**Product**
A rigid stunt scooter for skateparks, sold with a small display stand for its front wheel.

**Who and why**
- Teenage and adult riders who do jumps, ramps and whips, in which the frame is thrown right round the bar.
- They carry the scooter up ramps, drop it often, and replace worn parts with ones from other makers.

**Goals**
- The front wheel and bar turn without limit.
- Mass no more than 3.5 kg without the stand.
- Grips 700 to 900 mm above the ground; bar 480 to 620 mm wide.
- Deck at least 480 mm long and 100 mm wide; feet no more than 80 mm above the ground; at least 35 mm free under the deck.
- A heel-operated rear brake that touches the wheel with less than 50 N and releases by itself.
- The stand keeps the scooter upright on a flat floor. The scooter lifts out without tools.

**Loads**
- 100 kg rider: 1,000 N anywhere on the deck without lasting bend, plus landings.
- 300 N down on one grip, or fore and aft at the top of the bar's upright.
- The bar must not slip round under 40 N m.

**Must fit common spare parts**
- Wheels 110 x 24 mm, each on two 608 bearings and an 8 mm axle.
- Steerer 1 1/8 inch: 28.45 to 28.60 mm.
- Headset cartridges 41.8 x 30.15 x 7 mm with 45 degree chamfers.

**Environment**
- Outdoors, in rain, dust and grit.

**Business**
- 10,000 a year, at a middle price.
- We machine, form sheet and tube, and weld. Ordinary suppliers offer castings, mouldings, forgings, extrusions, composites, heat treatment, coatings and catalogue hardware.

# The design

## What the rider does to it

A rider standing mid-deck on a 560 mm wheelbase gives 1,000 x 560 / 4 = 140 N m. Pushing the top of the upright with 300 N gives about 135 N m at the upper steering bearing, 449 mm below. The bar therefore governs as much as the deck. Whips demand low mass and free rotation, so there are no folds, cables or steering stops.

| Choice | Taken | Alternative, and why it loses |
|---|---|---|
| Deck | Hollow section, 27 mm high | A 12 mm solid plate has about 1.3 times the metal, about a third of the bending strength, and no room for axle or brake foot |
| Upright | Aluminium tube, 35 x 3.5 mm, about 0.40 kg | Steel, 32 mm outside and bored 28.6 mm for the steerer, weighs about 0.56 kg. A 1.2 mm wall would match the aluminium but dent more easily |
| Bearing preload | Long bolt from below | A bolt from above needs a hole through the yoke, where both arms are welded, and a key reaching 370 mm down |
| Brake | One springy moulding | A hinged plate adds pin, spring and brackets, all free to rattle |

## A low deck with the axle inside it

The deck's top is 15 mm above the axles and its underside 12 mm below. With 0.8 mm of grip tape, feet stand 70.8 mm above the ground, with 43 mm free beneath.

The five-cell section has a modulus of about 6,800 mm³, so 140 N m gives 21 MPa. Aluminium 6061-T6 yields at about 240 MPa. Two inner webs stand under the edges of the neck's heel, and the roof there is 3.5 mm thick for the weld. Two 3.5 mm webs further out carry the rear axle. The cut tail corners open the outer cells, so the axle's head and nut can be reached.

## Clearance for a full turn

The steering axis stands at 83.5 degrees. At 75 degrees the grips would come about 98 mm further back, into the rider's room. Turned backwards, the front wheel clears the neck by more than 10 mm. Its contact point is about 4 mm ahead of the steering axis, so steering is quick but doesn't centre itself.

The fork's 45 degree cone enters the lower cartridge, and a split ring wedges the steerer into the upper one. An M6 x 180 bolt pulls fork and bar together through a star nut in the upright. The steerer ends 4 mm below the nut, so the pull reaches the bearings. The steerer is 28.55 mm with a 19 mm bore: 134.7 N m / 1,836 mm³ = 73 MPa.

## A bar that can be clamped and welded

The upright overlaps the steerer by 58 mm, two diameters. A collar with two M6 screws closes its slit. The slit's round end lies 2.5 mm below the collar's top edge, which supports it.

Each arm is 22 x 3 mm tube. With 300 N at the middle of a grip, its root sees 300 x 164 / 753 = 65 MPa even without its gusset. At 500 N, which hard riding may reach, that becomes 109 MPa, only 6 MPa below the roughly 115 MPa of as-welded metal. Bar and frame are therefore each solution treated and aged after welding.

## Wheels that stay free when the axles are tight

Axle and nut squeeze side spacers, inner rings and a hub tube into one stack. The hub tube is 10.0 mm long and the bearing shoulders are 9.9 mm apart, so the squeeze doesn't reach the balls. The tyre is cured into two grooves and through seven holes in the rim.

## A brake without a hinge

The blade stands on a nylon leaf, 18 x 4.4 mm and 44 mm long, screwed inside the deck's middle cell. Turning it 4.3 degrees (0.075 rad) takes about 0.075 x 6,000 x 128 / (44 x 82) = 16 N at the tip. The deck's floor, 2.5 mm below the knee, stops the leaf. At rest the shoe clears the tyre by at least 3.9 mm.

## Making 10,000 a year

This volume pays for forging dies, extrusion dies and moulds.

| Pieces | Material | Process and what it asks |
|---|---|---|
| Deck | 6061-T6 | Extruded, sawn, milled; one section, round inside corners |
| Nose plate | 6061-T6 | Blanked flat |
| Neck, fork, wheel cores | 6061-T6 | Forged, then machined; draft, and stock on fits |
| Head tube, stem dome, split ring, dust cap, spacers | 6061-T6 | Turned; head-tube seats finished after heat treatment |
| Upright (stem) | 6061-T6 | Drawn tube, bored; slit after heat treatment |
| Arms | 6061-T6 | Tube bent soft at 70 mm radius |
| Gussets | 6061-T6 | Pressed soft from 2 mm sheet |
| Clamp | 6061-T6 | Extruded, sawn, bored, tapped |
| Brake, stand | PA6-GF30 | Injection moulded; draft, even walls |
| Bar ends | TPU | Injection moulded |
| Tyres | Polyurethane rubber | Cured on the core |
| Grips | EPDM rubber | Moulded; bore smaller than the tube |
| Loose band on one arm | Silicone | Moulded |

Bearings, grip tape, star nut, inserts, screws, axles and nuts are bought. The wheel bearings have rubber seals; axles, clamp screws and brake screws have black zinc flake.

## Order of assembly

1. Weld deck, nose plate, neck and head tube; weld the bar separately. Heat treat both, then finish the bearing seats and the slit.
2. Build the wheels. Screw in the brake, then fit the rear wheel, its spacers and its axle; lay the tape.
3. Fit star nut, band, grips, bar ends and clamp to the bar.
4. Press the front side spacers into the fork. Fit headset, fork, split ring, cap and bar. Tighten the long bolt from below while the front wheel is out.
5. Fit the front wheel, square the bar, tighten the clamp and set the wheel in the stand.

## Against the brief

| Target | Verdict |
|---|---|
| Unlimited steering | Met: the wheel clears the neck by more than 10 mm; the crown turns 1 mm below the head tube and the dust cap 0.5 mm above it |
| Mass 3.5 kg | Not shown: about 3.48 kg at drawn sizes, without the 0.05 kg stand. Weld beads add about 0.02 kg, and the wheel bearings, counted as solid steel, weigh about 0.02 kg less. The thick steerer and arms cost mass, but their fatigue is unproven, so they stay thick. The mass is saved where the brief leaves room: a 113 mm deck, 80 mm more upright, a 548 mm bar and 31 mm grips would add 0.06 + 0.07 + 0.02 + 0.02 = 0.17 kg and miss. The margin is only 0.02 kg, and 0.1 mm more metal round the deck's outside adds 250 x 0.1 x 481 mm³, or about 0.03 kg. Wall tolerances must be agreed with the extruder and summed before release, and the first scooters must be weighed |
| Grip height; bar width | Met: 720 mm; 508 mm over the bar ends |
| Deck 480 x 100 mm | Met: 481 mm; 101 mm |
| Foot height; room under deck | Met: 70.8 mm; 43 mm |
| Brake under 50 N, self-releasing | Met by calculation: about 16 N at the tip, 28 N halfway down. Heat and worn tyres to be tested |
| Stand | Lifts out freely; stability to be tested. Open hazard: a wheel set down far to one side can perch on the ears, which must be widened |
| 1,000 N on deck, and landings | To be tested: deck 21 MPa, but neck and welds need proof |
| 300 N on the bar | To be tested: arm 65 MPa, steerer 73 MPa; neck, welds and fatigue need proof |
| No slip at 40 N m | To be tested: about 119 N m before the force spent closing the slit |
| Spare-part sizes | Met: 110 x 24 mm wheels, 608 bearings, 8 mm axles, 28.55 mm steerer, standard cartridges |
| Rain and grit | To be tested |
| Middle price | Not costed |

I kept the deck short because a longer one, with a longer wheelbase, adds mass and slows the whip. On a 545 mm wheelbase it would be 466 mm long and miss the brief by 480 - 466 = 14 mm. The 560 mm wheelbase makes up those 14 mm and leaves 1 mm for the saw, for about 0.04 kg. Fatigue is likeliest at the slit's round end, and the split ring also needs a hard load test. A wheel set down far to one side can perch on the stand's ears, and the scooter can then topple. The ears' tips are only 16.0 - 14.8 = 1.2 mm wide, too narrow for a slope to shed a gripping tyre, so the slot's floor carries the word PUSH, moulded 0.5 mm deep, as a reminder to press the wheel down onto it before letting go of the bar. The wheel then covers the word, so it can only warn beforehand. The hazard stays open: the ears must be widened until a slope on them sheds the tyre. The rear axle and the long bolt leave little room for a powered driver.

design.py (build123d, millimetres) builds the pieces and their assembly, and ends with product, the parts list, where each made piece names the folder of its shop programs. Its other words: bodies: what moves as one, the first standing still; joins: how the copies of a body hold; joints: a tree, each at 0 in the pose drawn; after: joints that move first; holds_by: the pair that keeps a setting, or hand, or load; loose: taken away before the rest moves; stops: copies that meet at the end of a range; order: each copy with the way it comes from, and how far; show: about six seconds of the product at work; slack: loose by nature, but captive; limbs: a latch, tab or flap that bends as part of its piece; carries: the load of its use; yearly: how many are made in a year; spec: the ratings, loads, sizes and flows of such a product; tolerances: datums, sizes and fits that matter, by piece. Part 1 of 2:

FILE: design.py
"""Stunt scooter with its front wheel in a display stand."""
import functools
from math import acos, asin, atan2, cos, degrees, dist, radians, sin, sqrt, tan

from build123d import *


# Layout. Deck sizes run from the rear axle, steering sizes from the head tube's lower face.
wheelbase, head_angle, fork_offset, fork_length = 560, 83.5, 10, 69
stand_lift, lift_clear = 18, 60

# Wheels
wheel_r, wheel_w = 55, 24
rim_r, rim_inner_r, hub_r = 44, 39, 15
bed_r, lip_w, key_r, key_w, peg_d, peg_r = 42, 3, 48, 5, 2.5, 45.5  # two grooves and a cross-drilled rib lock the tyre
spokes, spoke_t, spoke_w, dish_run, window_corner = 7, 4.2, 15, 6, 3
front_spoke_at, rear_spoke_at = 9, 62
bearing_d, bearing_w, inner_ring_d, axle_d = 22, 7, 12.5, 8  # 608-2RS bearing
seal_d, seal_sunk, seal_play = 19.2, 0.3, 0.05  # a rubber lip seal lies in each face of the outer ring
seat_d, seat_depth, shoulder_d = bearing_d - 0.01, bearing_w + 0.05, 19  # 608 seat, M7; the spacer takes the axle's pull
seat_limits = [-0.011, 0.01]  # M7 about the size as drawn
spacer_d, spacer_bore, axle_hole = 12, 8.2, 8.2
collar_w, collar_play = 2, 0.25  # a collar holds each loose spacer in line with the axle
heel_d, bush_d, bush_l, bush_grip = 15, 10, 3, 0.04  # a side spacer's heel; the front ones are pressed into the legs
front_axle_l, rear_axle_l, axle_thread = 50, 70, 13  # the shank is plain through bearings and spacers
front_play, rear_play = 0.1, 0.2  # fitting room on each side, which the axle draws shut
forge_draft = 3

# Deck
deck_top, deck_bottom, deck_w, side_lean = 15, -12, 101, 2.5
deck_wall, web_t, web_y, deck_corner, cell_corner = 2.2, 3.5, 29.5, 4, 2
rib_y, rib_t, roof_t = 11, 2, 3.5  # inner webs under the neck's heel, and a thicker top for its weld
pad_t = 4.5  # thicker floor under the brake
tail_x, tail_y, taper_x = -16, 33, 68
corner_x, nose_x, nose_rake, plate_t, plate_h = 388, 465, 22, 3, 27
slot_w, slot_end, slot_corner = 38, 69, 7
tape_t, tape_margin, tape_side_x, tape_tip, tape_notch = 0.8, 1.5, 361, (387, 22), 371

# Neck: z, x of the spine, half-width at the spine, flare of the flanks
neck_rows = [(12, 375, 11.5, 10.5), (30, 398, 10.5, 9.5), (52, 423, 10, 7.5), (79, 449.5, 9.5, 5.5),
             (108, 475, 9.5, 4), (135, 497.5, 9.5, 3.5), (160, 516, 9.5, 3.5)]
neck_front = [(471, 13), (496, 50), (529, 83)]
neck_top = (523, 155)
panel_rear = [(411, 21), (472, 82), (514, 132)]
panel_front = [(517, 94), (484, 59), (457, 21)]
panel_depth, rib_h, rib_w = 3, 0.6, 0.8
lattice = [((417, 20), (464, 32)), ((447, 56), (451, 18)), ((427, 30), (483, 58)), ((468, 73), (454, 22)),
           ((466, 62), (468, 37)), ((451, 61), (490, 63)), ((461, 74), (501, 74)), ((474, 88), (514, 89)),
           ((498, 114), (492, 74)), ((515, 120), (498, 74)), ((503, 117), (518, 104))]
hollow_at, hollow_slope, hollow_l, hollow_r = (467, -3), 55, 110, (27, 10)
# Steps of the pocket that thins the foot for welding: depth, rear end, half-widths at the rear and the front
pocket_steps = [(7, 394, 6, 12), (21, 412, 5.5, 8), (35, 426, 6, 6)]
pocket_x, pocket_r, pocket_vent = 443, 5.25, (430, 4)

# Head tube and headset: integrated type, cartridges 41.8 x 30.15 x 7 with 45 degree seats
head_l, head_r, head_band, waist_r, waist_z = 100, 24, 8, 17.5, 54
head_bore, cup_d, cup_z = 30, 42, 0.5
cartridge_d, cartridge_bore, cartridge_h, race_d, cartridge_cone = 41.8, 30.15, 7, 36.5, 2
steerer_d, steerer_top, steerer_bore, steerer_floor = 28.55, 166, 19, 24  # 1 1/8 inch steerer, two diameters deep in the stem
ring_d, ring_bore, ring_top, ring_slit = 36, 28.6, 102, 2
cap_z, cap_top, cap_rim, cap_top_d = 100.5, 108, 2.5, 38
cap_bore, cap_recess = 28.8, 42
bolt_l, bolt_thread, bolt_seat, bolt_seat_d = 180, 24, 4, 11
star_gap, star_h, star_core, star_t, star_dish, prongs = 4, 14, 10, 1, 3, 6

# Fork
crown_z, crown_r, shoulder_z, shoulder_r = -1, 22, -17, 28
crown_x, leg_x, leg_y, leg_gap, eye_r, leg_edge = 19, 21, 19.5, 27.2, 10, 1.5
arch_z = -9.5
fork_window = [(-10, -14), (6.5, -57), (11.5, -57), (12.5, -14)]
fork_notch = [(-9.5, -17.5), (12, -17.5), (1, -3.5)]
window_r, notch_w, notch_floor, groove_floor = 2.25, 6, 15.5, 18

# Bar
stem_d, stem_bore = 35, 28.6  # oversize bar, bored for a 1 1/8 inch steerer
stem_wall = 3.5
slit_w, slit_l, relief_d = 3, 28, 5  # the slit passes both screws, and the clamp covers its round end
yoke_z, bar_z, bar_half, backsweep = 545, 601, 248, 1
spigot_d, spigot_l = 27.7, 4  # locates the dome for welding
arm_d, arm_slope, arm_bend_r = 22, 36, 70
arm_wall, gusset_t, grip_bore = 3, 2, 20.5
gusset_w, gusset_edge, gusset_r, gusset_gap = 14, 5.5, 150, 3
gusset_drop, gusset_reach, gusset_vent, gusset_vent_at = 69, 57, (22, 5.5), 28
grip_l, grip_d, grip_collar, grip_groove, grip_rib_pitch, grip_rib = 142, 30, 7, 0.8, 2.5, 0.3
plug_d, plug_t, plug_bore, plug_edge = 32, 6, 15, 2.5
plug_l, plug_squeeze, plug_ribs, plug_wall = 18, 0.8, 3, 2.5
band_d, band_t, band_w, band_at, band_tilt = 59, 1.5, 6, (-10, 18.5, 540), 25

# Clamp
clamp_z, clamp_h, clamp_r, clamp_bore, clamp_pad, clamp_pad_angle = 110, 31, 20.5, 35.05, 1, 45
lug_x, lug_r, lug_y, clamp_gap, scallop_r = -22, 6, 11, 2, 12
clamp_screw_pitch, clamp_screw_l, spot_d = 19, 25, 10.5

# Brake
blade_x, blade_r, blade_t, blade_from, blade_to = -11, 75.5, 4.4, 6, 69
blade_crown, blade_w, blade_edge, skirt_r, skirt_t = 17, 31, 3, 65.5, 3
channel_w, channel_depth, channel_from = 10, 3, 22
vent_w, vent_z = 11, (12, 36)
knee_w, leaf_w, leaf_taper, leaf_lift, foot_x, foot_end = 30, 18, (56, 65), 2.5, 117, 148  # the deck's floor is the leaf's stop
brake_screws_x, boss_d, boss_h, brake_screw_l = (124, 140), 12, 8, 12
brake_root, brake_travel = (80, 0, -5.5), 4.3

# Stand, from the floor under the front axle
cheek_r, trough_wall, trough_half, trough_corner, trough_play = 40.5, 4, 15.5, 14, 0.2
lead_r, lead_half = 43, 14.8  # the slot's mouth is flared
ear, end_x, end_half, end_top, end_t, end_low, chevron = (34, 51), 47, 16.5, 41, 4, 11, 9
leg_root, leg_splay, stand_leg_w = (42, 12), 20, 9.5
stand_wall, mould_draft = 2.5, 1  # the legs are cored from below
leg_back = [(0, 50), (27, 17), (59, 6.5)]
leg_belly = [(2, 25), (20, 11.5), (37, 3)]
push_pitch, push_line, push_depth = 4, 1.2, 0.5  # the word PUSH in the slot's floor, and its strokes in steps of the pitch
push_word = [((0, 0), (0, 2)), ((0, 2), (1, 2)), ((1, 1), (1, 2)), ((0, 1), (1, 1)),
             ((2, 0), (2, 2)), ((2, 0), (3, 0)), ((3, 0), (3, 2)),
             ((4, 2), (5, 2)), ((4, 1), (4, 2)), ((4, 1), (5, 1)), ((5, 0), (5, 1)), ((4, 0), (5, 0)),
             ((6, 0), (6, 2)), ((6, 1), (7, 1)), ((7, 0), (7, 2))]

# Standard fasteners: head diameter and height, key, depth of the socket
cap_m6, axle_m8, sunk_m5 = (10, 6, 5, 3.3), (13, 5, 6, 3), (11.2, 3.1, 3, 1.9)
nut_af, nut_h, nut_top = 13, 6.8, 9.2
insert_d = 6
clear_m5, clear_m6 = 5.5, 6.6

# Worked out
rake = 90 - head_angle
pitch_up = degrees(asin(stand_lift / wheelbase))
HEAD = Pos(wheelbase, 0, 0) * Rot(0, -rake, 0) * Pos(-fork_offset, 0, fork_length)
NOSE = Plane((nose_x, 0, deck_top), x_dir=(0, 1, 0), z_dir=(cos(radians(nose_rake)), 0, -sin(radians(nose_rake))))
HOLLOW = Plane((hollow_at[0], 0, hollow_at[1]), x_dir=(0, 1, 0),
               z_dir=(cos(radians(hollow_slope)), 0, sin(radians(hollow_slope))))
deck_plan = [(tail_x, tail_y), (taper_x, deck_w / 2), (corner_x, deck_w / 2), (nose_x, web_y)]
foot_z = deck_bottom + pad_t
stem_l = yoke_z - cap_top
stem_bored_l = steerer_top + star_gap + star_h - star_dish + 0.2 - cap_top  # the bore's step stops the star nut
arm_start = sqrt((stem_d / 2) ** 2 - (arm_d / 2 - arm_wall) ** 2)
arm_rise = bar_z - yoke_z
arm_knee = arm_rise / tan(radians(arm_slope))
arm_tangent = arm_bend_r * tan(radians(arm_slope / 2))
arm_inner = arm_rise / sin(radians(arm_slope)) - arm_tangent - arm_start
arm_outer = bar_half - arm_knee - arm_tangent
clamp_screws_z = [(clamp_h + s * clamp_screw_pitch) / 2 for s in (-1, 1)]
hub_spacer_l, front_spacer_l = wheel_w - 2 * bearing_w, (leg_gap - wheel_w) / 2 - front_play
rear_spacer_l = web_y - web_t - wheel_w / 2 - rear_play
bush_floor = leg_gap / 2 + bush_l + 1
BASE = (Align.CENTER, Align.CENTER, Align.MIN)
HANG = (Align.CENTER, Align.CENTER, Align.MAX)


def polar(r, angle, at=(0, 0)):
    return at[0] + r * cos(radians(angle)), at[1] + r * sin(radians(angle))


def tangent_from(point, centre, r, side):
    """Where a line from a point touches a circle, anticlockwise (1) or clockwise (-1) of it."""
    return polar(r, degrees(atan2(point[1] - centre[1], point[0] - centre[0]) + side * acos(r / dist(point, centre))), centre)


def drill_point(d):
    return d / 2 / tan(radians(118 / 2))


def both_sides(half):
    """An outline that is symmetric about its first axis, from one half."""
    return [(u, -v) for u, v in half] + [(u, v) for u, v in reversed(half) if v]


def turned(profile):
    """A body of revolution about Z from (radius, z) corners."""
    with BuildPart() as body:
        with BuildSketch(Plane.XZ):
            Polygon(*profile, align=None)
        revolve(axis=Axis.Z)
    return body.part


def rounded(corners, r):
    with BuildSketch() as outline:
        Polygon(*corners, align=None)
        fillet(outline.vertices(), r)
    return outline.sketch


def sleeve(d, bore, length, z=0):
    return turned([(bore / 2, z), (d / 2, z), (d / 2, z + length), (bore / 2, z + length)])


# ---------------------------------------------------------------- frame

def deck_section():
    """Five cells."""
    top, floor = deck_top - deck_wall, deck_bottom + deck_wall
    side = deck_w / 2 - deck_wall
    with BuildSketch() as section:
        Polygon((-deck_w / 2 + side_lean, deck_bottom), (deck_w / 2 - side_lean, deck_bottom),
                (deck_w / 2, deck_top), (-deck_w / 2, deck_top), align=None)
        fillet(section.vertices().group_by(Axis.Y)[0], deck_corner)
        fillet(section.vertices().group_by(Axis.Y)[-1], cell_corner)
        with BuildSketch(mode=Mode.SUBTRACT) as cells:
            Polygon((web_y, floor), (side - side_lean, floor), (side - 0.5, top), (web_y, top), align=None)
            for inner, outer, low in ((0, rib_y, foot_z), (rib_y + rib_t, web_y - web_t, floor)):
                with Locations((inner, low)):
                    Rectangle(outer - inner, deck_top - roof_t - low, align=Align.MIN)
            mirror(about=Plane.YZ)
            fillet(cells.vertices(), cell_corner)
    return section.sketch


def wheel_slot():
    with BuildSketch() as slot:
        with Locations((slot_end, 0)):
            RectangleRounded(2 * slot_end, slot_w, slot_corner, align=(Align.MAX, Align.CENTER))
    return slot.sketch


def make_deck():
    section, slot = deck_section(), wheel_slot()
    with BuildPart() as deck:
        with BuildSketch(Plane.YZ.offset(tail_x)):
            add(section)
        extrude(amount=nose_x - tail_x)
        split(bisect_by=NOSE, keep=Keep.BOTTOM)
        with BuildSketch():
            Polygon(*both_sides(deck_plan), align=None)
            add(slot, mode=Mode.SUBTRACT)
        extrude(amount=2 * deck_top, both=True, mode=Mode.INTERSECT)
        Cylinder(axle_hole / 2, deck_w, rotation=(90, 0, 0), mode=Mode.SUBTRACT)
        with Locations(*[Pos(x, 0, deck_bottom) * Rot(180, 0, 0) for x in brake_screws_x]):
            CounterSinkHole(clear_m5 / 2, sunk_m5[0] / 2, pad_t + 1, 90)
        with Locations((pocket_vent[0], 0, deck_top)):  # vents the neck's pocket
            Cylinder(pocket_vent[1] / 2, roof_t + 1, align=HANG, mode=Mode.SUBTRACT)
    return deck.part


def make_nose_plate():
    with BuildPart() as plate:
        with BuildSketch():
            RectangleRounded(2 * web_y, plate_h, cell_corner)
        extrude(amount=plate_t)
    return plate.part


def tape_outline():
    slot = wheel_slot()
    edge = deck_w / 2 - tape_margin - 0.5
    with BuildSketch() as tape:
        with BuildLine():
            Polyline((tail_x + tape_margin, 0), (tail_x + tape_margin, tail_y - tape_margin), (taper_x, edge), (tape_side_x, edge))
            RadiusArc((tape_side_x, edge), tape_tip, deck_w / 2)
            mirror(about=Plane.XZ)
            ThreePointArc(tape_tip, (tape_notch, 0), (tape_tip[0], -tape_tip[1]))
        make_face()
        add(slot, mode=Mode.SUBTRACT)
        fillet([v for v in tape.vertices() if v.X < 0 or v.X > tape_tip[0] - 1], tape_margin)
    return tape.sketch


def make_grip_tape():
    outline = tape_outline()
    with BuildPart() as tape:
        extrude(outline, tape_t, dir=(0, 0, 1))
    return tape.part


@functools.cache
def head_tube_body():
    with BuildPart() as body:
        with BuildSketch(Plane.XZ):
            with BuildLine():
                Polyline((head_r, head_band), (head_r, 0), (0, 0), (0, head_l), (head_r, head_l), (head_r, head_l - head_band))
                TangentArc((waist_r, waist_z), (head_r, head_l - head_band), tangent=(0, 1))
                TangentArc((waist_r, waist_z), (head_r, head_band), tangent=(0, -1))
            make_face()
        revolve(axis=Axis.Z)
    return body.part


def cup_profile():
    """The lower cartridge's seat, from its mouth to the bore"""
    floor, r = cup_z + cartridge_h, cartridge_d / 2 - cartridge_cone
    cone = cup_d / 2 - r
    return [(cup_d / 2, 0), (cup_d / 2, floor - cone), (r - 1, floor + 1), (head_bore / 2, floor + 1 + (r - 1 - head_bore / 2))]


def make_head_tube():
    body, cup = head_tube_body(), cup_profile()
    bore = turned([(0, 0), *cup, *[(r, head_l - z) for r, z in reversed(cup)], (0, head_l)])
    with BuildPart() as tube:
        add(body)
        add(bore, mode=Mode.SUBTRACT)
    return tube.part


@functools.cache
def neck_flanks(inset):
    """A round spine and two flanks that flare toward the front and the foot."""
    with BuildPart() as flanks:
        for z, x, half, flare in neck_rows:
            r, reach = half - inset, 110
            nose = [polar(r, s * (90 + flare), (x + half, 0)) for s in (1, -1)]
            tips = [(u + reach, v + s * reach * tan(radians(flare))) for s, (u, v) in zip((1, -1), nose)]
            with BuildSketch(Plane.XY.offset(z)):
                with BuildLine():
                    ThreePointArc(nose[0], (x + inset, 0), nose[1])
                    Polyline(nose[1], tips[1], tips[0], nose[0])
                make_face()
        loft()
    return flanks.part


@functools.cache
def neck_forging():
    outer, floor = neck_flanks(0), neck_flanks(panel_depth)
    with BuildPart() as ribs:
        for ends in lattice:
            a, b = (max((p for p, _ in floor.solid().find_intersection_points(Axis((x, 0, z), (0, 1, 0)))), key=lambda p: p.Y) for x, z in ends)
            with BuildSketch(Plane((a + b) / 2 + (0, rib_h, 0), x_dir=b - a, z_dir=(b - a).cross((b - a).cross(Vector(0, 1, 0))))):
                Rectangle((b - a).length, rib_w)
            extrude(amount=panel_depth, taper=-30)
        mirror(about=Plane.XZ)
    with BuildPart() as neck:
        add(outer)
        with BuildSketch(Plane.XZ) as panel:
            with BuildLine():
                ThreePointArc(*panel_rear)
                ThreePointArc(*panel_front)
                Line(panel_rear[-1], panel_front[0])
                Line(panel_front[-1], panel_rear[0])
            make_face()
            fillet(panel.vertices(), 2)
        extrude(amount=web_y, both=True, taper=-2 * forge_draft, mode=Mode.SUBTRACT)
        add(floor)
        add(ribs.part)
        with BuildSketch(Plane.XZ):
            with BuildLine():
                ThreePointArc(*neck_front)
                rear = neck_rows[0][1] - 10
                Polyline(neck_front[-1], neck_top, (rear, neck_top[1]), (rear, neck_front[0][1]), neck_front[0])
            make_face()
        extrude(amount=web_y + 2, both=True, taper=forge_draft, mode=Mode.INTERSECT)
    return neck.part


def make_neck():
    forging, head_tube = neck_forging(), head_tube_body()
    pockets = [(rounded(both_sides([(x, rear), (pocket_x, front)]), pocket_r), depth) for depth, x, rear, front in pocket_steps]
    with BuildPart() as neck:
        add(forging)
        split(bisect_by=Plane.XY.offset(deck_top))
        add(HEAD * head_tube, mode=Mode.SUBTRACT)
        with Locations(HOLLOW):
            Cone(*hollow_r, hollow_l, align=BASE, mode=Mode.SUBTRACT)
        for outline, depth in pockets:
            with BuildSketch(Plane.XY.offset(deck_top)):
                add(outline)
            extrude(amount=depth, mode=Mode.SUBTRACT)
    return neck.part


# ---------------------------------------------------------------- brake

leaf_top, skirt_heel = (polar(r, blade_from, (blade_x, 0)) for r in (blade_r, skirt_r))
leaf_r = (leaf_top[1] - foot_z - leaf_lift - blade_t) / (1 - sin(radians(blade_from)))
leaf_centre = polar(leaf_r, blade_from, leaf_top)
leaf_knee = tangent_from(skirt_heel, leaf_centre, leaf_r + blade_t, 1)
leaf_sole = [(leaf_centre[0], foot_z + leaf_lift), (foot_x, foot_z), (foot_end, foot_z)]


def blade_sweep(half, start):
    """A section given as (radius, y) corners, its crown's edges rounded, swept along the brake's arch."""
    with BuildPart() as arch:
        with BuildSketch(Pos(blade_x, 0, 0) * Rot(0, -start, 0)) as section:
            Polygon(*both_sides(half), align=None)
            fillet(section.vertices().group_by(Axis.X)[-1], blade_edge)
        revolve(axis=Axis((blade_x, 0, 0), (0, -1, 0)), revolution_arc=blade_to - start)
    return arch.part


def blade_hollow():
    """The underside; beneath the channel it steps toward the tyre, as the face that rubs"""
    under = blade_sweep([(skirt_r - 1, blade_w / 2 - skirt_t + 0.5), (blade_r - blade_t, blade_crown / 2 - 1)], 0)
    shoe = blade_sweep([(blade_r - channel_depth - blade_t, blade_w / 2), (blade_r + blade_edge, blade_w / 2)], channel_from)
    return under - shoe


def brake_vent():
    with BuildPart() as vent:
        with BuildSketch(Plane.YZ.offset(blade_r / 2)):
            with Locations((0, sum(vent_z) / 2)):
                SlotOverall(vent_z[1] - vent_z[0] - 1, vent_w - 1, rotation=90)
        extrude(amount=foot_end, taper=-mould_draft)
    return vent.part


def make_brake():
    blade = blade_sweep([(skirt_r, blade_w / 2), (skirt_r + 1, blade_w / 2 - 0.2), (blade_r, blade_crown / 2)], blade_from)
    channel = blade_sweep([(blade_r - channel_depth, channel_w / 2), (blade_r + 2 * blade_edge, channel_w / 2 + 1)], channel_from)
    hollow, vent = blade_hollow(), brake_vent()
    with BuildPart() as brake:
        with BuildSketch(Plane.XZ):  # leaf and foot; the leaf rises clear of the deck's floor
            with BuildLine():
                back = [(x, z + blade_t) for x, z in leaf_sole[:2]] + [(foot_end - 0.1, foot_z + blade_t)]
                RadiusArc(leaf_top, back[0], -leaf_r)
                Polyline(leaf_top, skirt_heel, leaf_knee)
                RadiusArc(leaf_knee, leaf_sole[0], -leaf_r - blade_t)
                Polyline(*leaf_sole, *reversed(back))
            make_face()
        extrude(amount=knee_w, both=True)
        with BuildSketch(Plane.XY.offset(foot_z)) as plan:
            Polygon(*both_sides([(0, knee_w / 2), (leaf_taper[0], knee_w / 2), (leaf_taper[1], leaf_w / 2), (foot_end + 1, leaf_w / 2)]), align=None)
            fillet(plan.vertices().group_by(Axis.X)[2], leaf_w)
        extrude(amount=blade_r, taper=mould_draft, mode=Mode.INTERSECT)
        add(blade)
        add([channel, hollow, vent], mode=Mode.SUBTRACT)
        with Locations(*[(x, 0, foot_z) for x in brake_screws_x]):  # bosses round moulded-in M5 inserts
            Cone(boss_d / 2 + 0.3, boss_d / 2, boss_h, align=BASE)
            Cylinder(insert_d / 2, boss_h, align=BASE, mode=Mode.SUBTRACT)
    return brake.part


# ---------------------------------------------------------------- fork and headset

def eye_tangent(side):
    """Where the rear (-1) or front (1) edge of a leg runs into its eye."""
    return tangent_from((side * leg_x, shoulder_z), (fork_offset, -fork_length), eye_r, -side)


@functools.cache
def fork_legs():
    """Crown and legs as forged, with stock on top."""
    top, low = crown_z + 1, -fork_length - 2 * eye_r
    crown = turned([(0, top + 2), (crown_r, top), (shoulder_r, shoulder_z), (shoulder_r + 4, shoulder_z - 12), (shoulder_r + 4, low), (0, low)])
    with BuildPart() as legs:
        with BuildSketch(Plane.XZ) as outline:
            with BuildLine():
                ThreePointArc(eye_tangent(-1), (fork_offset, -fork_length - eye_r), eye_tangent(1))
                Polyline(eye_tangent(-1), (-leg_x, shoulder_z), (-crown_x, top + 4), (crown_x, top + 4), (leg_x, shoulder_z), eye_tangent(1))
            make_face()
            fillet(outline.vertices().group_by(Axis.Y)[-2], eye_r)
        extrude(amount=leg_y, taper=forge_draft)
        fillet(legs.faces().sort_by(Axis.Y)[0].edges(), leg_edge)
        mirror(about=Plane.XZ)
        add(crown, mode=Mode.INTERSECT)
    return legs.part


def steerer_profile():
    """Crown race cone and steerer, from the crown's top upward"""
    r = cartridge_bore / 2
    return [(r + cartridge_cone + 0.5, crown_z), (r + cartridge_cone + 0.5, cup_z - 0.5), (steerer_d / 2, cup_z + cartridge_cone + r - steerer_d / 2),
            (steerer_d / 2, steerer_top - 1), (steerer_d / 2 - 1, steerer_top)]

def make_fork():
    legs, steerer = fork_legs(), turned([(0, crown_z), *steerer_profile(), (0, steerer_top)])
    window, notch = rounded(fork_window, window_r), rounded(fork_notch, window_r)
    bore = turned([(0, steerer_floor - drill_point(steerer_bore)), (steerer_bore / 2, steerer_floor), (steerer_bore / 2, steerer_top), (0, steerer_top)])
    with BuildPart() as fork:
        add(legs)
        split(bisect_by=Plane.XY.offset(crown_z), keep=Keep.BOTTOM)
        with BuildSketch(Plane.XZ):
            add(window)
        extrude(amount=leg_y, both=True, mode=Mode.SUBTRACT)
        with BuildSketch(Plane.XZ.offset(notch_floor), Plane.XZ.offset(-leg_y)):  # the window runs on up the crown
            add(notch)
        extrude(amount=leg_y - notch_floor, mode=Mode.SUBTRACT)
        with Locations(*[(fork_notch[-1][0], y, 0) for y in (leg_y, -leg_y)]):
            Box(notch_w, 2 * (leg_y - groove_floor), -2 * fork_window[0][1], mode=Mode.SUBTRACT)
        add(steerer)
        with BuildSketch(Plane.YZ):
            with Locations((0, arch_z - fork_length)):
                SlotOverall(2 * fork_length, leg_gap, rotation=90)
        extrude(amount=shoulder_r, both=True, mode=Mode.SUBTRACT)
        with Locations(Pos(fork_offset, -leg_y, -fork_length) * Rot(90, 0, 0)):  # seats of both spacers, reamed in line
            CounterBoreHole(axle_hole / 2, bush_d / 2, leg_y + bush_floor, 2 * leg_y)
        add(bore, mode=Mode.SUBTRACT)
        with Locations((0, 0, bolt_seat)):  # the compression bolt's seat in the crown
            Cylinder(bolt_seat_d / 2, leg_gap, align=HANG, mode=Mode.SUBTRACT)
            Cylinder(clear_m6 / 2, steerer_floor, align=BASE, mode=Mode.SUBTRACT)
    return fork.part


def make_headset_outer_ring():
    r, c = cartridge_d / 2, cartridge_cone
    return turned([(race_d / 2 + 0.1, 0), (r, 0), (r, cartridge_h - c), (r - c, cartridge_h), (race_d / 2 + 0.1, cartridge_h)])

def make_headset_inner_ring():
    r, c = cartridge_bore / 2, cartridge_cone
    return turned([(r + c, 0), (race_d / 2, 0), (race_d / 2, cartridge_h), (r, cartridge_h), (r, c)])


def ring_profile():
    top, r = head_l - cup_z, cartridge_bore / 2
    low = top - cartridge_cone - 0.2
    return [(ring_bore / 2, low), (r - 0.2, low), (ring_d / 2, top + ring_d / 2 - r - cartridge_cone), (ring_d / 2, ring_top), (ring_bore / 2, ring_top)]


def make_split_ring():
    body = turned(ring_profile())
    with BuildPart() as ring:
        add(body)
        with Locations((0, 0, ring_top)):
            Box(ring_d, ring_slit, ring_d, align=(Align.MAX, Align.CENTER, Align.CENTER), mode=Mode.SUBTRACT)
    return ring.part


def make_dust_cap():
    return turned([(cap_bore / 2, ring_top), (cap_recess / 2, ring_top), (cap_recess / 2, cap_z), (head_r, cap_z),
                   (head_r, cap_z + cap_rim), (cap_top_d / 2, cap_top), (cap_bore / 2, cap_top)])


def make_star_nut():
    """Two dished rows of prongs on an M6 core, as they sit once driven in"""
    r, core = stem_bore / 2 + 0.02, star_core / 2
    disc = turned([(core, star_dish), (core + 2, star_dish), (r, 0), (r, star_t), (core + 2, star_dish + star_t), (core, star_dish + star_t)])
    with BuildPart() as nut:
        with Locations((0, 0, 0), (0, 0, star_h - star_dish - star_t)):
            add(disc)
        with PolarLocations(r, prongs):
            Box(r, 3, star_h, align=BASE, mode=Mode.SUBTRACT)
        Cylinder(core, star_h, align=BASE)
        Cylinder(3, star_h, align=BASE, mode=Mode.SUBTRACT)
    return nut.part


# ---------------------------------------------------------------- bar

def make_stem():
    with BuildPart() as stem:
        Cylinder(stem_d / 2, stem_l, align=BASE)
        Cylinder(stem_d / 2 - stem_wall, stem_l, align=BASE, mode=Mode.SUBTRACT)
        Cylinder(stem_bore / 2, stem_bored_l, align=BASE, mode=Mode.SUBTRACT)
        with BuildSketch(Plane.YZ):
            Rectangle(slit_w, slit_l, align=(Align.CENTER, Align.MIN))
            with Locations((0, slit_l)):
                Circle(relief_d / 2)
        extrude(amount=-stem_d, mode=Mode.SUBTRACT)
    return stem.part


def make_stem_dome():
    with BuildPart() as dome:
        Sphere(stem_d / 2)
        split(bisect_by=Plane.XY)
        Cylinder(spigot_d / 2, spigot_l, align=HANG)
    return dome.part


def make_arm():
    """Its square end leaves a V against the dome, which is welded through the whole wall."""
    with BuildPart() as arm:
        with BuildLine(Plane.XZ) as path:
            FilletPolyline(polar(arm_start, arm_slope), (arm_knee, arm_rise), (bar_half, arm_rise), radius=arm_bend_r)
        with BuildSketch(Plane.YZ.offset(bar_half)):
            with Locations((0, arm_rise)):
                Circle(arm_d / 2)
                Circle(arm_d / 2 - arm_wall, mode=Mode.SUBTRACT)
        sweep(path=path.line)
    return arm.part


gusset_ends = [Vector(stem_d / 2 + gusset_gap, 0, -gusset_drop),
               Vector(gusset_reach, 0, -arm_d / 2 - gusset_gap).rotate(Axis.Y, -arm_slope)]
gusset_chord = gusset_ends[1] - gusset_ends[0]
gusset_rise = sqrt(gusset_r ** 2 - gusset_chord.length ** 2 / 4)
GUSSET = Plane(sum(gusset_ends, Vector()) / 2, x_dir=gusset_chord, z_dir=Vector(0, 1, 0).cross(gusset_chord)).location


def gusset_form(inset):
    """A round-backed ridge with a hollow sweep: the outside at 0, the inside at one thickness."""
    with BuildPart() as ridge:
        with BuildSketch(Plane.YZ):
            with Locations((0, gusset_rise - gusset_r - gusset_drop / 2)):
                RectangleRounded(gusset_w - 2 * inset, gusset_drop - 2 * inset, gusset_edge - inset)
        revolve(axis=Axis((0, 0, gusset_rise), (0, 1, 0)))
    return ridge.part


def make_gusset():
    outside, inside = gusset_form(0), gusset_form(gusset_t)
    cheek, half = gusset_w / 2 - gusset_t, gusset_chord.length / 2
    on_stem, on_arm = sqrt((stem_d / 2) ** 2 - cheek ** 2), sqrt((arm_d / 2) ** 2 - cheek ** 2)
    corner, tip = (polar(on_arm, arm_slope - 90, polar(s, arm_slope)) for s in (stem_d / 2 + 1, 2 * gusset_reach))
    with BuildPart() as gusset:
        add(outside)
        add(inside, mode=Mode.SUBTRACT)
        with BuildSketch(GUSSET.inverse() * Plane.XZ.location):  # the cheeks' edges lie on stem and arm
            Polygon((on_stem, -2 * gusset_drop), (tip[0], -2 * gusset_drop), tip, corner, (on_stem, -gusset_t), align=None)
        extrude(amount=gusset_w, both=True, mode=Mode.INTERSECT)
        Box(2 * half, 2 * gusset_w, gusset_drop, mode=Mode.INTERSECT)
        with BuildSketch():
            with Locations((gusset_vent_at, 0)):
                SlotOverall(*gusset_vent)
        extrude(amount=gusset_w, both=True, mode=Mode.SUBTRACT)
    return gusset.part


def make_grip():
    r = grip_d / 2
    ribs = int((grip_l - 2 * grip_collar - 4) / grip_rib_pitch)
    first = (grip_l - ribs * grip_rib_pitch) / 2
    ridges = [(r - grip_rib * (k % 2), first + k * grip_rib_pitch / 2) for k in range(2 * ribs + 1)]
    collar = [(grip_bore / 2, 0), (r - 2, 0), (r, 2), (r, grip_collar - 1), (r - grip_groove, grip_collar), (r, grip_collar + 1)]
    return turned([*collar, *ridges, *[(u, grip_l - z) for u, z in reversed(collar)]])


def make_bar_end():
    r, bore, crest = plug_d / 2, plug_bore / 2, (arm_d + plug_squeeze) / 2 - arm_wall
    step = (plug_l - 3) / plug_ribs
    ribs = [(u, -k * step - z) for k in reversed(range(plug_ribs)) for u, z in ((crest, step), (crest, 2), (crest - plug_squeeze / 2, 1), (crest, 0))]
    floor = plug_wall - plug_l  # shuts the tube
    shank = [(crest - plug_wall, 0), (crest - plug_wall - 0.3, floor), (0, floor), (0, -plug_l), (crest - 0.8, -plug_l), *dict.fromkeys(ribs)]
    cored = [(arm_d / 2, 0), (arm_d / 2 + 0.2, plug_t - plug_wall), (r - plug_wall - 0.2, plug_t - plug_wall), (r - plug_wall, 0)]
    body = turned([*shank, *cored, (r, 0), (r - 0.1, plug_t), (bore, plug_t)])
    with BuildPart() as plug:
        add(body)
        inner, outer = plug.edges().group_by(Axis.Z)[-1].sort_by(SortBy.LENGTH)
        fillet(outer, plug_edge)
        fillet(inner, plug_edge / 2)
    return plug.part


def make_band():
    return sleeve(band_d + 2 * band_t, band_d, band_w, -band_w / 2)


def clamp_section(bore, stock=0):
    """The extruded profile: the ring's flanks run straight out to the lugs."""
    corner = (lug_x - lug_r, lug_y)
    with BuildSketch() as section:
        Circle(clamp_r + clamp_pad)
        Polygon((0, 0), polar(3 * clamp_r, -clamp_pad_angle), polar(3 * clamp_r, clamp_pad_angle), align=None, mode=Mode.INTERSECT)
        Circle(clamp_r)
        Polygon(*both_sides([corner, tangent_from(corner, (0, 0), clamp_r, -1)]), align=None)
        Rectangle(stock - corner[0], 2 * lug_y, align=(Align.MAX, Align.CENTER))
        Circle(bore / 2, mode=Mode.SUBTRACT)
    return section.sketch


def lug_outline():
    """Seen from the side: a lobe round each screw, and a scallop between them."""
    low, high = ((lug_x, z) for z in clamp_screws_z)
    meet = degrees(asin(clamp_screw_pitch / 2 / (lug_r + scallop_r)))
    with BuildLine() as outline:
        a = CenterArc(low, lug_r, 270, -90 - meet)
        b = CenterArc(high, lug_r, 180 + meet, -90 - meet)
        RadiusArc(a @ 1, b @ 0, -scallop_r)
    return outline.wire()


def make_clamp():
    section, lobes = clamp_section(clamp_bore, 1), lug_outline()
    with BuildPart() as clamp:
        extrude(section, clamp_h, dir=(0, 0, 1))
        with BuildSketch(Plane.XZ):
            with BuildLine():
                add(lobes)
                Polyline((lug_x, 0), (2 * clamp_r, 0), (2 * clamp_r, clamp_h), (lug_x, clamp_h))
            make_face()
        extrude(amount=clamp_r + 1, both=True, mode=Mode.INTERSECT)
        Box(2 * clamp_r, clamp_gap, clamp_h, align=(Align.MAX, Align.CENTER, Align.MIN), mode=Mode.SUBTRACT)
        for y, d in ((-lug_y, spot_d), (0, clear_m6), (clamp_r, 6)):  # head seats, clearance, M6 threads
            with Locations(*[Pos(lug_x, y, z) * Rot(90, 0, 0) for z in clamp_screws_z]):
                Cylinder(d / 2, 2 * clamp_r, align=BASE, mode=Mode.SUBTRACT)
    return clamp.part


# ---------------------------------------------------------------- wheels

def core_body(stock=0):
    """Rim, dished web and hub; the forging has stock on both faces and round the rim."""
    half, web, lean = wheel_w / 2, spoke_w / 2, tan(radians(2 * forge_draft))
    face, bed = half + stock, half - lip_w
    rim = [(rim_r, half), (rim_r, bed), (bed_r, bed), (bed_r, key_w / 2), (key_r, key_w / 2), (key_r, 0)]
    if stock:
        rim = [(rim_r + stock, face), (key_r + stock, key_w / 2 + stock), (key_r + stock + lean * key_w, 0)]
    with BuildPart() as core:
        with BuildSketch(Plane.XZ):
            with BuildLine():
                Polyline((0, 0), (0, face), (hub_r - 1 - stock * dish_run / (half - web), face), (hub_r - 1 + dish_run, web),
                         (rim_inner_r - dish_run, web), (rim_inner_r - 0.5, half - 2), (rim_inner_r + 0.5 + stock / 2, face), *rim)
                mirror(about=Plane.XZ)
            make_face()
        revolve(axis=Axis.Z)
    return core.part


def spoke_windows():
    gap = 180 / spokes
    apex = spoke_t / 2 / sin(radians(gap))
    nose = (hub_r - apex) / (1 / sin(radians(gap)) - 1)
    with BuildPart() as windows:
        with BuildSketch() as window:
            Polygon((apex, 0), polar(wheel_r, -gap, (apex, 0)), polar(wheel_r, gap, (apex, 0)), align=None)
            with Locations(Rot(0, 0, 180)):
                Circle(rim_inner_r, mode=Mode.INTERSECT)
            fillet(window.vertices().group_by(Axis.X)[0], nose)
            fillet(window.vertices().group_by(Axis.X)[-1], window_corner)
        extrude(amount=wheel_w, both=True, taper=-forge_draft)
    return [Rot(0, 0, (2 * k + 1) * gap) * windows.part for k in range(spokes)]


def make_wheel_core():
    body, windows = core_body(), spoke_windows()
    with BuildPart() as core:
        add(body)
        add(windows, mode=Mode.SUBTRACT)
        with Locations(*[Rot(a, 0, 0) * Pos(0, 0, wheel_w / 2) for a in (0, 180)]):
            CounterBoreHole(shoulder_d / 2, seat_d / 2, seat_depth, wheel_w / 2)
        with PolarLocations(peg_r, spokes):  # the tyre runs through these
            Cylinder(peg_d / 2, key_w, mode=Mode.SUBTRACT)
    return core.part


def make_tyre():
    core = core_body()
    with BuildPart() as tyre:
        with BuildSketch(Plane.XZ):
            with BuildLine():
                ThreePointArc((rim_r, wheel_w / 2), (wheel_r, 0), (rim_r, -wheel_w / 2))
                Polyline((rim_r, wheel_w / 2), (bed_r, wheel_w / 2), (bed_r, -wheel_w / 2), (rim_r, -wheel_w / 2))
            make_face()
        revolve(axis=Axis.Z)
        add(core, mode=Mode.SUBTRACT)
        with PolarLocations(peg_r, spokes):
            Cylinder(peg_d / 2, key_w)
    return tyre.part


def make_bearing_outer_ring():
    """With both its seals, which reach to the inner ring"""
    r = bearing_d / 2
    face = [(inner_ring_d / 2 + seal_play, seal_sunk), (seal_d / 2, seal_sunk), (seal_d / 2, 0), (r - 0.3, 0), (r, 0.3)]
    return turned([*face, *[(u, bearing_w - z) for u, z in reversed(face)]])


def make_bearing_inner_ring():
    return sleeve(inner_ring_d, axle_d, bearing_w)


def collared(length, at, room, heel):
    """A spacer's outside, from the bearing on: a collar at that height, just inside a radius, with a cone on each side."""
    return [(spacer_d / 2, 0), (room - collar_play, at - collar_w / 2), (room - collar_play, at + collar_w / 2), (heel / 2, length)]


hub_spacer_side = collared(hub_spacer_l, hub_spacer_l / 2, shoulder_d / 2, spacer_d)
rear_spacer_side = collared(rear_spacer_l, rear_spacer_l - cell_corner - collar_w / 2, -deck_bottom - deck_wall, heel_d)
front_spacer_side = [(spacer_d / 2, 0), (heel_d / 2, front_spacer_l - 0.5), (heel_d / 2, front_spacer_l), ((bush_d + bush_grip) / 2, front_spacer_l),
                     ((bush_d + bush_grip) / 2, front_spacer_l + bush_l - 0.5), (bush_d / 2 - 0.2, front_spacer_l + bush_l)]


def spacer(side):
    return turned([(spacer_bore / 2, 0), *side, (spacer_bore / 2, side[-1][1])])


def make_hub_spacer():
    """Its collar centres it in the hub"""
    return spacer(hub_spacer_side)


def make_front_spacer():
    """Its spigot keeps it in the fork's leg"""
    return spacer(front_spacer_side)


def make_rear_spacer():
    """Its collar lies on the deck's floor at the axle's height"""
    return spacer(rear_spacer_side)


# ---------------------------------------------------------------- stand

stand_axis = Axis((0, 0, stand_lift + wheel_r), (0, 1, 0))
LEGS = [Pos(sx * leg_root[0], sy * leg_root[1]) * Rot(0, 0, sy * (90 - sx * leg_splay)) for sx in (1, -1) for sy in (1, -1)]


def trough_slot():
    """The room for a 110 x 24 wheel, with a flared mouth that leads it in."""
    half = wheel_w / 2 + trough_play
    with BuildPart() as slot:
        with BuildSketch(Plane.YZ):
            with BuildLine():
                z = stand_axis.position.Z
                ThreePointArc((-half, z - rim_r), (0, stand_lift), (half, z - rim_r))
                wall = [(half, z - rim_r), (half, z - lead_r), (lead_half, z - cheek_r), (lead_half + 1, z)]
                Polyline(*wall, *[(-y, h) for y, h in reversed(wall)])
            make_face()
        revolve(axis=stand_axis)
    return slot.part


def push_mark():
    """The word's strokes, as deep below the slot's curved floor everywhere."""
    slot = trough_slot()
    with BuildPart() as mark:
        add(Pos(0, 0, -push_depth) * slot)
        with BuildSketch():
            for (x0, y0), (x1, y1) in push_word:
                with Locations(((x0 + x1 - 7) / 2 * push_pitch, (y0 + y1 - 2) / 2 * push_pitch)):
                    Rectangle((x1 - x0) * push_pitch + push_line, (y1 - y0) * push_pitch + push_line)
        extrude(amount=2 * stand_lift, mode=Mode.INTERSECT)
    return mark.part


def stand_leg(wall=0):
    """One leg along X; with a wall, the core that hollows it from below."""
    back = [(s, z - 1.4 * wall) for s, z in leg_back]
    heel, toe = leg_belly[-1][0], leg_back[-1][0]
    with BuildPart() as leg:
        with BuildSketch(Plane.XZ):
            with BuildLine():
                ThreePointArc(*back)
                if wall:
                    Polyline(back[-1], (toe, -1), (back[0][0], -1), back[0])
                else:
                    Polyline(back[-1], (toe, 0), (heel + 1, 0), leg_belly[-1])
                    ThreePointArc(*leg_belly)
                    Line(leg_belly[0], back[0])
            make_face()
        extrude(amount=stand_leg_w, both=True)
        with BuildSketch(Plane.XY.offset(-1)):
            with Locations((toe - 0.5 - wall, 0)):
                RectangleRounded(toe - 2 * wall if wall else 2 * toe, stand_leg_w - 2 * wall, 4 - wall, align=(Align.MAX, Align.CENTER))
        extrude(amount=ear[1], taper=mould_draft, mode=Mode.INTERSECT)
        if not wall:
            top = leg.faces().filter_by(GeomType.CYLINDER).sort_by(Axis.Z)[-1]
            fillet(top.edges().sort_by(Axis.X)[1:], stand_wall)
    return leg.part


def end_outline():
    top = end_half - (ear[1] - end_low - chevron) * tan(radians(mould_draft))
    with BuildSketch() as outline:
        Polygon((0, end_low), (end_half, end_low + chevron), (top, ear[1]), (-top, ear[1]), (-end_half, end_low + chevron), align=None)
    return outline.sketch


def make_stand():
    slot, mark, leg, leg_core, outline = trough_slot(), push_mark(), stand_leg(), stand_leg(stand_wall), end_outline()
    z, low = stand_axis.position.Z, stand_lift - trough_wall
    with BuildPart() as ends:
        with BuildSketch(Plane.YZ):
            add(outline)
        extrude(amount=2 * end_x, both=True)
        with BuildSketch(Plane.XZ):
            Polygon((end_x + 2 - end_t + 1, end_low), (end_x + 2, end_low), (end_x - 1, ear[1]), ear, (ear[0] + 2.5, end_top - 2.5),
                    (end_x - end_t, end_top - 3.5), align=None)
            mirror(about=Plane.YZ)
        extrude(amount=2 * trough_half, both=True, mode=Mode.INTERSECT)
    with BuildPart() as stand:
        with BuildSketch(Plane.YZ) as section:
            Polygon((-trough_half + 0.5, low), (trough_half - 0.5, low), (trough_half, z - cheek_r), (-trough_half, z - cheek_r), align=None)
            fillet(section.vertices().group_by(Axis.Y)[0], trough_corner)
        revolve(axis=stand_axis)
        with BuildSketch(Plane.XZ):
            Rectangle(2 * (end_x - 2), ear[1], align=(Align.CENTER, Align.MIN))
        extrude(amount=2 * trough_half, both=True, mode=Mode.INTERSECT)
        add(ends.part)
        add([place * leg for place in LEGS])
        add([place * leg_core for place in LEGS], mode=Mode.SUBTRACT)
        add(slot, mode=Mode.SUBTRACT)
        add(mark, mode=Mode.SUBTRACT)
        with BuildSketch(Plane.XZ):
            Polygon((ear[0] - 4, ear[1] + 3), (end_x + 4, end_top - 3), (end_x + 4, z), (ear[0] - 4, z), align=None)
            mirror(about=Plane.YZ)
        extrude(amount=2 * trough_half, both=True, mode=Mode.SUBTRACT)
    return stand.part


# ---------------------------------------------------------------- standard fasteners

def screw(head, d, length, key, socket):
    """A head that stands on z = 0 or is sunk below it, with its shank and hexagon socket."""
    shank = turned([(0, -length), (d / 2 - 0.6, -length), (d / 2, 0.6 - length), (d / 2, 0), (0, 0)])
    with BuildPart() as bolt:
        add([head, shank])
        with BuildSketch(bolt.faces().sort_by(Axis.Z)[-1]):
            RegularPolygon(key / 2, 6, major_radius=False)
        extrude(amount=-socket, mode=Mode.SUBTRACT)
    return bolt.part


def make_cap_screw(length):
    d, h, key, socket = cap_m6
    return screw(turned([(0, 0), (d / 2, 0), (d / 2, h - 0.6), (d / 2 - 0.5, h), (0, h)]), 6, length, key, socket)


def make_axle(length):
    d, h, key, socket = axle_m8
    return screw(turned([(0, 0), (d / 2, 0), (d / 2, h / 2), (d / 2 - 1.5, h), (0, h)]), axle_d, length, key, socket)


def make_brake_screw():
    d, h, key, socket = sunk_m5
    return screw(turned([(0, -h), (2.5, -h), (d / 2, 0), (0, 0)]), 5, brake_screw_l, key, socket)


def make_lock_nut():
    with BuildPart() as nut:
        with BuildSketch():
            RegularPolygon(nut_af / 2, 6, major_radius=False)
        extrude(amount=nut_h)
        with Locations((0, 0, nut_h)):
            Cone(6.1, 5.2, nut_top - nut_h, align=BASE)
        Hole(axle_d / 2)
    return nut.part


def make_insert():
    return sleeve(insert_d, 5, boss_h, -boss_h)


# ---------------------------------------------------------------- places

DECK = Pos(0, 0, wheel_r) * Rot(0, -pitch_up, 0)
STEER = DECK * HEAD
ACROSS = Rot(90, 0, 0)
REAR = DECK * ACROSS
FRONT = DECK * Pos(wheelbase, 0, 0) * ACROSS
WHEELS = [FRONT * Rot(0, 0, front_spoke_at - pitch_up), REAR * Rot(0, 0, rear_spoke_at)]
BEARINGS = [hub * Rot(a, 0, 0) * Pos(0, 0, hub_spacer_l / 2) for hub in (FRONT, REAR) for a in (0, 180)]
CARTRIDGES = [STEER * Pos(0, 0, cup_z), STEER * Pos(0, 0, head_l - cup_z) * Rot(180, 0, 0)]
ARMS = [STEER * Pos(0, 0, yoke_z) * Rot(0, 0, s * (90 + backsweep)) for s in (-1, 1)]
BAR_ENDS = [arm * Pos(bar_half, 0, arm_rise) * Rot(0, 90, 0) for arm in ARMS]
BAND = STEER * Pos(band_at) * Rot(band_tilt - 90, 0, 0)
UNDER_DECK = [DECK * Pos(x, 0, deck_bottom) * Rot(180, 0, 0) for x in brake_screws_x]

if __name__ == "__main__":
    core, tyre, arm, gusset, grip, bar_end = make_wheel_core(), make_tyre(), make_arm(), make_gusset(), make_grip(), make_bar_end()
    assembly = Compound(children=[
        DECK * make_deck(),  # Deck-1
        DECK * NOSE.location * Pos(0, -plate_h / 2 - 2, 0) * make_nose_plate(),  # Nose plate-1
        DECK * make_neck(),  # Neck-1
        STEER * make_head_tube(),  # Head tube-1
        DECK * Pos(0, 0, deck_top) * make_grip_tape(),  # Grip tape-1
        DECK * make_brake(),  # Brake-1
        *[place * Pos(0, 0, -pad_t) * make_insert() for place in UNDER_DECK],  # Brake insert
        *[place * make_brake_screw() for place in UNDER_DECK],  # Brake screw
        STEER * make_fork(),  # Fork-1
        *[place * make_headset_outer_ring() for place in CARTRIDGES],  # Headset outer ring
        *[place * make_headset_inner_ring() for place in CARTRIDGES],  # Headset inner ring
        STEER * make_split_ring(),  # Split ring-1
        STEER * make_dust_cap(),  # Dust cap-1
        STEER * Pos(0, 0, cap_top) * make_stem(),  # Stem-1
        STEER * Pos(0, 0, yoke_z) * make_stem_dome(),  # Stem dome-1
        *[place * arm for place in ARMS],  # Arm
        *[place * GUSSET * gusset for place in ARMS],  # Gusset
        *[place * Pos(0, 0, -grip_l) * grip for place in BAR_ENDS],  # Grip
        *[place * bar_end for place in BAR_ENDS],  # Bar end
        BAND * make_band(),  # Band-1
        STEER * Pos(0, 0, steerer_top + star_gap) * make_star_nut(),  # Star nut-1
        STEER * Pos(0, 0, bolt_seat) * Rot(180, 0, 0) * make_cap_screw(bolt_l),  # Compression bolt-1
        STEER * Pos(0, 0, clamp_z) * make_clamp(),  # Clamp-1
        *[STEER * Pos(lug_x, -lug_y, clamp_z + z) * ACROSS * make_cap_screw(clamp_screw_l) for z in clamp_screws_z],  # Clamp screw
        *[place * core for place in WHEELS],  # Wheel core
        *[place * tyre for place in WHEELS],  # Tyre
        *[place * make_bearing_outer_ring() for place in BEARINGS],  # Bearing outer ring
        *[place * make_bearing_inner_ring() for place in BEARINGS],  # Bearing inner ring
        *[hub * Pos(0, 0, -hub_spacer_l / 2) * make_hub_spacer() for hub in (FRONT, REAR)],  # Hub spacer
        *[place * Pos(0, 0, bearing_w) * make_front_spacer() for place in BEARINGS[:2]],  # Front spacer
        *[place * Pos(0, 0, bearing_w) * make_rear_spacer() for place in BEARINGS[2:]],  # Rear spacer
        FRONT * Pos(0, 0, leg_y) * make_axle(front_axle_l),  # Front axle-1
        REAR * Pos(0, 0, web_y) * make_axle(rear_axle_l),  # Rear axle-1
        *[hub * Rot(180, 0, 0) * Pos(0, 0, y) * make_lock_nut() for hub, y in ((FRONT, leg_y), (REAR, web_y))],  # Axle nut
        Pos(FRONT.position.X, 0, 0) * make_stand(),  # Stand-1
    ])


def spot(place, *at):
    return list((place * Pos(*at)).position)


def way(place, *direction):
    return list((place * Pos(*direction)).position - place.position)


def copies(name, *numbers):
    return [f"{name}-{n}" for n in numbers]


def made(folder, material, finish):
    return {"folder": folder, "material": material, "finish": finish}


def end_thread(d, pitch, length, thread):
    return {"male": True, "d": d, "pitch": pitch, "from": [0, 0, thread - length], "to": [0, 0, -length]}

def axle(length):
    return {"bought": f"scooter axle bolt M8x{length}, class 12.9, thread {axle_thread} long", "material": "alloy steel 42CrMo4", "finish": ZINC_FLAKE,
            "threads": [end_thread(axle_d, 1.25, length, axle_thread)]}


def put(names, direction, travel):
    return {"put": names.split(", "), "from": direction, "travel": travel}


def against(direction):
    return [-v for v in direction]


UP, AHEAD, RIGHT = way(DECK, 0, 0, 1), way(DECK, 1, 0, 0), [0, -1, 0]
AXIS = way(STEER, 0, 0, 1)
DOWN_AXIS, LEFT = against(AXIS), against(RIGHT)
BAND_WAY = [way(STEER, 0, 0, 3), way(STEER, 0, arm_knee - 10, arm_rise), way(STEER, 0, bar_half, 0)]
ALLOY, BRUSHED, BLACK = "aluminium 6061-T6", "aluminium", "#1c1c1e anodised"
HEADSET = {"bought": "headset cartridge bearing 41.8 x 30.15 x 7, 45/45", "material": "bearing steel 100Cr6", "finish": "steel"}
WHEEL_BEARING = {"bought": "ball bearing 608-2RS, 8 x 22 x 7, greased", "material": "bearing steel 100Cr6", "finish": "steel"}
SCREW_STEEL = "bolt steel 23MnB4"
ZINC_FLAKE = "black zinc flake"  # ISO 10683, 480 h in salt spray; it doesn't embrittle class 12.9


def wheel_steps(n):
    right, left = 2 * n - 1, 2 * n
    return [{"put": [f"Wheel core-{n}"]}, {"put": [f"Tyre-{n}"], "in_place": "poured"},
            put(f"Bearing outer ring-{right}, Bearing inner ring-{right}", RIGHT, 20), put(f"Hub spacer-{n}", LEFT, 30),
            put(f"Bearing outer ring-{left}, Bearing inner ring-{left}", LEFT, 20)]


product = {
    "name": "Stunt scooter on a display stand",
    "yearly": 10000,
    "pieces": {
        "Deck": made("deck", ALLOY, BRUSHED),
        "Nose plate": made("nose_plate", ALLOY, BRUSHED),
        "Neck": made("neck", ALLOY, BRUSHED),
        "Head tube": made("head_tube", ALLOY, BRUSHED),
        "Grip tape": {"bought": "self-adhesive grip tape, silicon carbide grit 60, die-cut", "material": "PET", "finish": "#303234 rubber"},
        "Brake": made("brake", "PA6-GF30", "#38383c plastic"),
        "Fork": made("fork", ALLOY, BRUSHED),
        "Split ring": made("split_ring", ALLOY, BRUSHED),
        "Dust cap": made("dust_cap", ALLOY, BLACK),
        "Stem": made("stem", ALLOY, BRUSHED),
        "Stem dome": made("stem_dome", ALLOY, BRUSHED),
        "Arm": made("arm", ALLOY, BRUSHED),
        "Gusset": made("gusset", ALLOY, BRUSHED),  # pressed soft, and brought to T6 with the welded bar
        "Grip": made("grip", "rubber EPDM", "#55585c rubber"),
        "Bar end": made("bar_end", "TPU", "#2a2a2c plastic"),
        "Band": made("band", "silicone", "black rubber"),
        "Clamp": {**made("clamp", ALLOY, BLACK), "threads": [
            {"male": False, "d": 6, "pitch": 1, "from": [lug_x, clamp_gap / 2, z], "to": [lug_x, lug_y + 2, z]} for z in clamp_screws_z]},
        "Wheel core": made("wheel_core", ALLOY, BLACK),
        "Tyre": made("tyre", "rubber", "#18181a plastic"),
        "Hub spacer": made("hub_spacer", ALLOY, BRUSHED),
        "Front spacer": made("front_spacer", ALLOY, BRUSHED),
        "Rear spacer": made("rear_spacer", ALLOY, BRUSHED),
        "Stand": made("stand", "PA6-GF30", "#242426 plastic"),
        "Headset outer ring": HEADSET,
        "Headset inner ring": HEADSET,
        "Bearing outer ring": WHEEL_BEARING,
        "Bearing inner ring": WHEEL_BEARING,
        "Star nut": {"bought": "star nut M6 for a 28.6 bore", "material": "spring steel", "finish": "zinc steel", "grams": 13,
                     "threads": [{"male": False, "d": 6, "pitch": 1, "from": [0, 0, 0], "to": [0, 0, star_h]}]},
        "Compression bolt": {"bought": f"ICS headset compression bolt M6x{bolt_l}, socket head, class 10.9",  # with a thread-locking patch
                             "material": SCREW_STEEL, "finish": "zinc steel", "threads": [end_thread(6, 1, bolt_l, bolt_thread)]},
        "Clamp screw": {"bought": f"ISO4762 M6x{clamp_screw_l}", "material": SCREW_STEEL, "finish": ZINC_FLAKE},  # tightened to 8 N m
        "Front axle": axle(front_axle_l),
        "Rear axle": axle(rear_axle_l),
        "Axle nut": {"bought": "ISO7040 M8"},
        "Brake screw": {"bought": f"ISO10642 M5x{brake_screw_l}", "material": SCREW_STEEL, "finish": ZINC_FLAKE},  # with a thread-locking patch
        "Brake insert": {"bought": f"INSERT M5x{boss_h}"},
    },
    "bodies": {
        "stand": ["Stand-1"],
        "frame": ["Deck-1", "Nose plate-1", "Neck-1", "Head tube-1", "Grip tape-1", "Brake-1", "Hub spacer-2", "Rear axle-1", "Axle nut-2",
                  *copies("Bearing inner ring", 3, 4),
                  *[c for name in ("Brake insert", "Brake screw", "Headset outer ring", "Rear spacer") for c in copies(name, 1, 2)]],
        "steering": ["Fork-1", "Split ring-1", "Dust cap-1", "Stem-1", "Stem dome-1", "Star nut-1", "Compression bolt-1", "Clamp-1",
                     "Hub spacer-1", "Front axle-1", "Axle nut-1",
                     *[c for name in ("Headset inner ring", "Arm", "Gusset", "Grip", "Bar end", "Clamp screw", "Bearing inner ring", "Front spacer")
                       for c in copies(name, 1, 2)]],
        "band": ["Band-1"],
        "front wheel": ["Wheel core-1", "Tyre-1", *copies("Bearing outer ring", 1, 2)],
        "rear wheel": ["Wheel core-2", "Tyre-2", *copies("Bearing outer ring", 3, 4)],
    },
    "joins": [
        # TIG welds in jigs, with heat-treatable 4643 filler. After welding, frame and bar are each solution treated, quenched
        # and aged to T6 as wholes. The beads are not drawn
        ["Neck-1", "Deck-1", "weld"], ["Nose plate-1", "Deck-1", "weld"], ["Head tube-1", "Neck-1", "weld"], ["Stem dome-1", "Stem-1", "weld"],
        *[join for n in (1, 2) for join in (
            [f"Arm-{n}", "Stem dome-1", "weld"], [f"Gusset-{n}", "Stem-1", "weld"], [f"Gusset-{n}", f"Arm-{n}", "weld"],
            [f"Grip-{n}", f"Arm-{n}", "press"], [f"Bar end-{n}", f"Arm-{n}", "press"],
            ["Brake-1", f"Brake insert-{n}", "overmould"], [f"Tyre-{n}", f"Wheel core-{n}", "overmould"])],
        *[[f"Bearing outer ring-{n}", f"Wheel core-{(n + 1) // 2}", "press"] for n in (1, 2, 3, 4)],
        ["Front spacer-1", "Fork-1", "press"], ["Front spacer-2", "Fork-1", "press"],
        ["Grip tape-1", "Deck-1", "glue"],
        ["Star nut-1", "Stem-1", "press"],  # its prongs are sold oversize and bite into the bore
        ["Clamp-1", "Stem-1", "clamp"], ["Stem-1", "Fork-1", "clamp"],
    ],
    "joints": [
        # The scooter only rests in its stand, and is lifted out to be ridden.
        {"name": "lift", "type": "slide", "on": "stand", "moves": "frame", "at": spot(FRONT, 0, 0, 0), "axis": [0, 0, 1],
         "range": [0, lift_clear], "loose": True},
        {"name": "steer", "type": "hinge", "on": "frame", "moves": "steering", "at": spot(STEER, 0, 0, 0), "axis": AXIS,
         "holds_by": "hand", "after": {"lift": lift_clear}},
        # The band dangles round one arm, where only its weight keeps it
        {"name": "band", "type": "hinge", "on": "steering", "moves": "band", "at": spot(BAND, 0, -band_d / 2, 0), "axis": LEFT, "slack": True},
        {"name": "front wheel", "type": "hinge", "on": "steering", "moves": "front wheel", "at": spot(FRONT, 0, 0, 0), "axis": LEFT},
        {"name": "rear wheel", "type": "hinge", "on": "frame", "moves": "rear wheel", "at": spot(REAR, 0, 0, 0), "axis": LEFT},
    ],
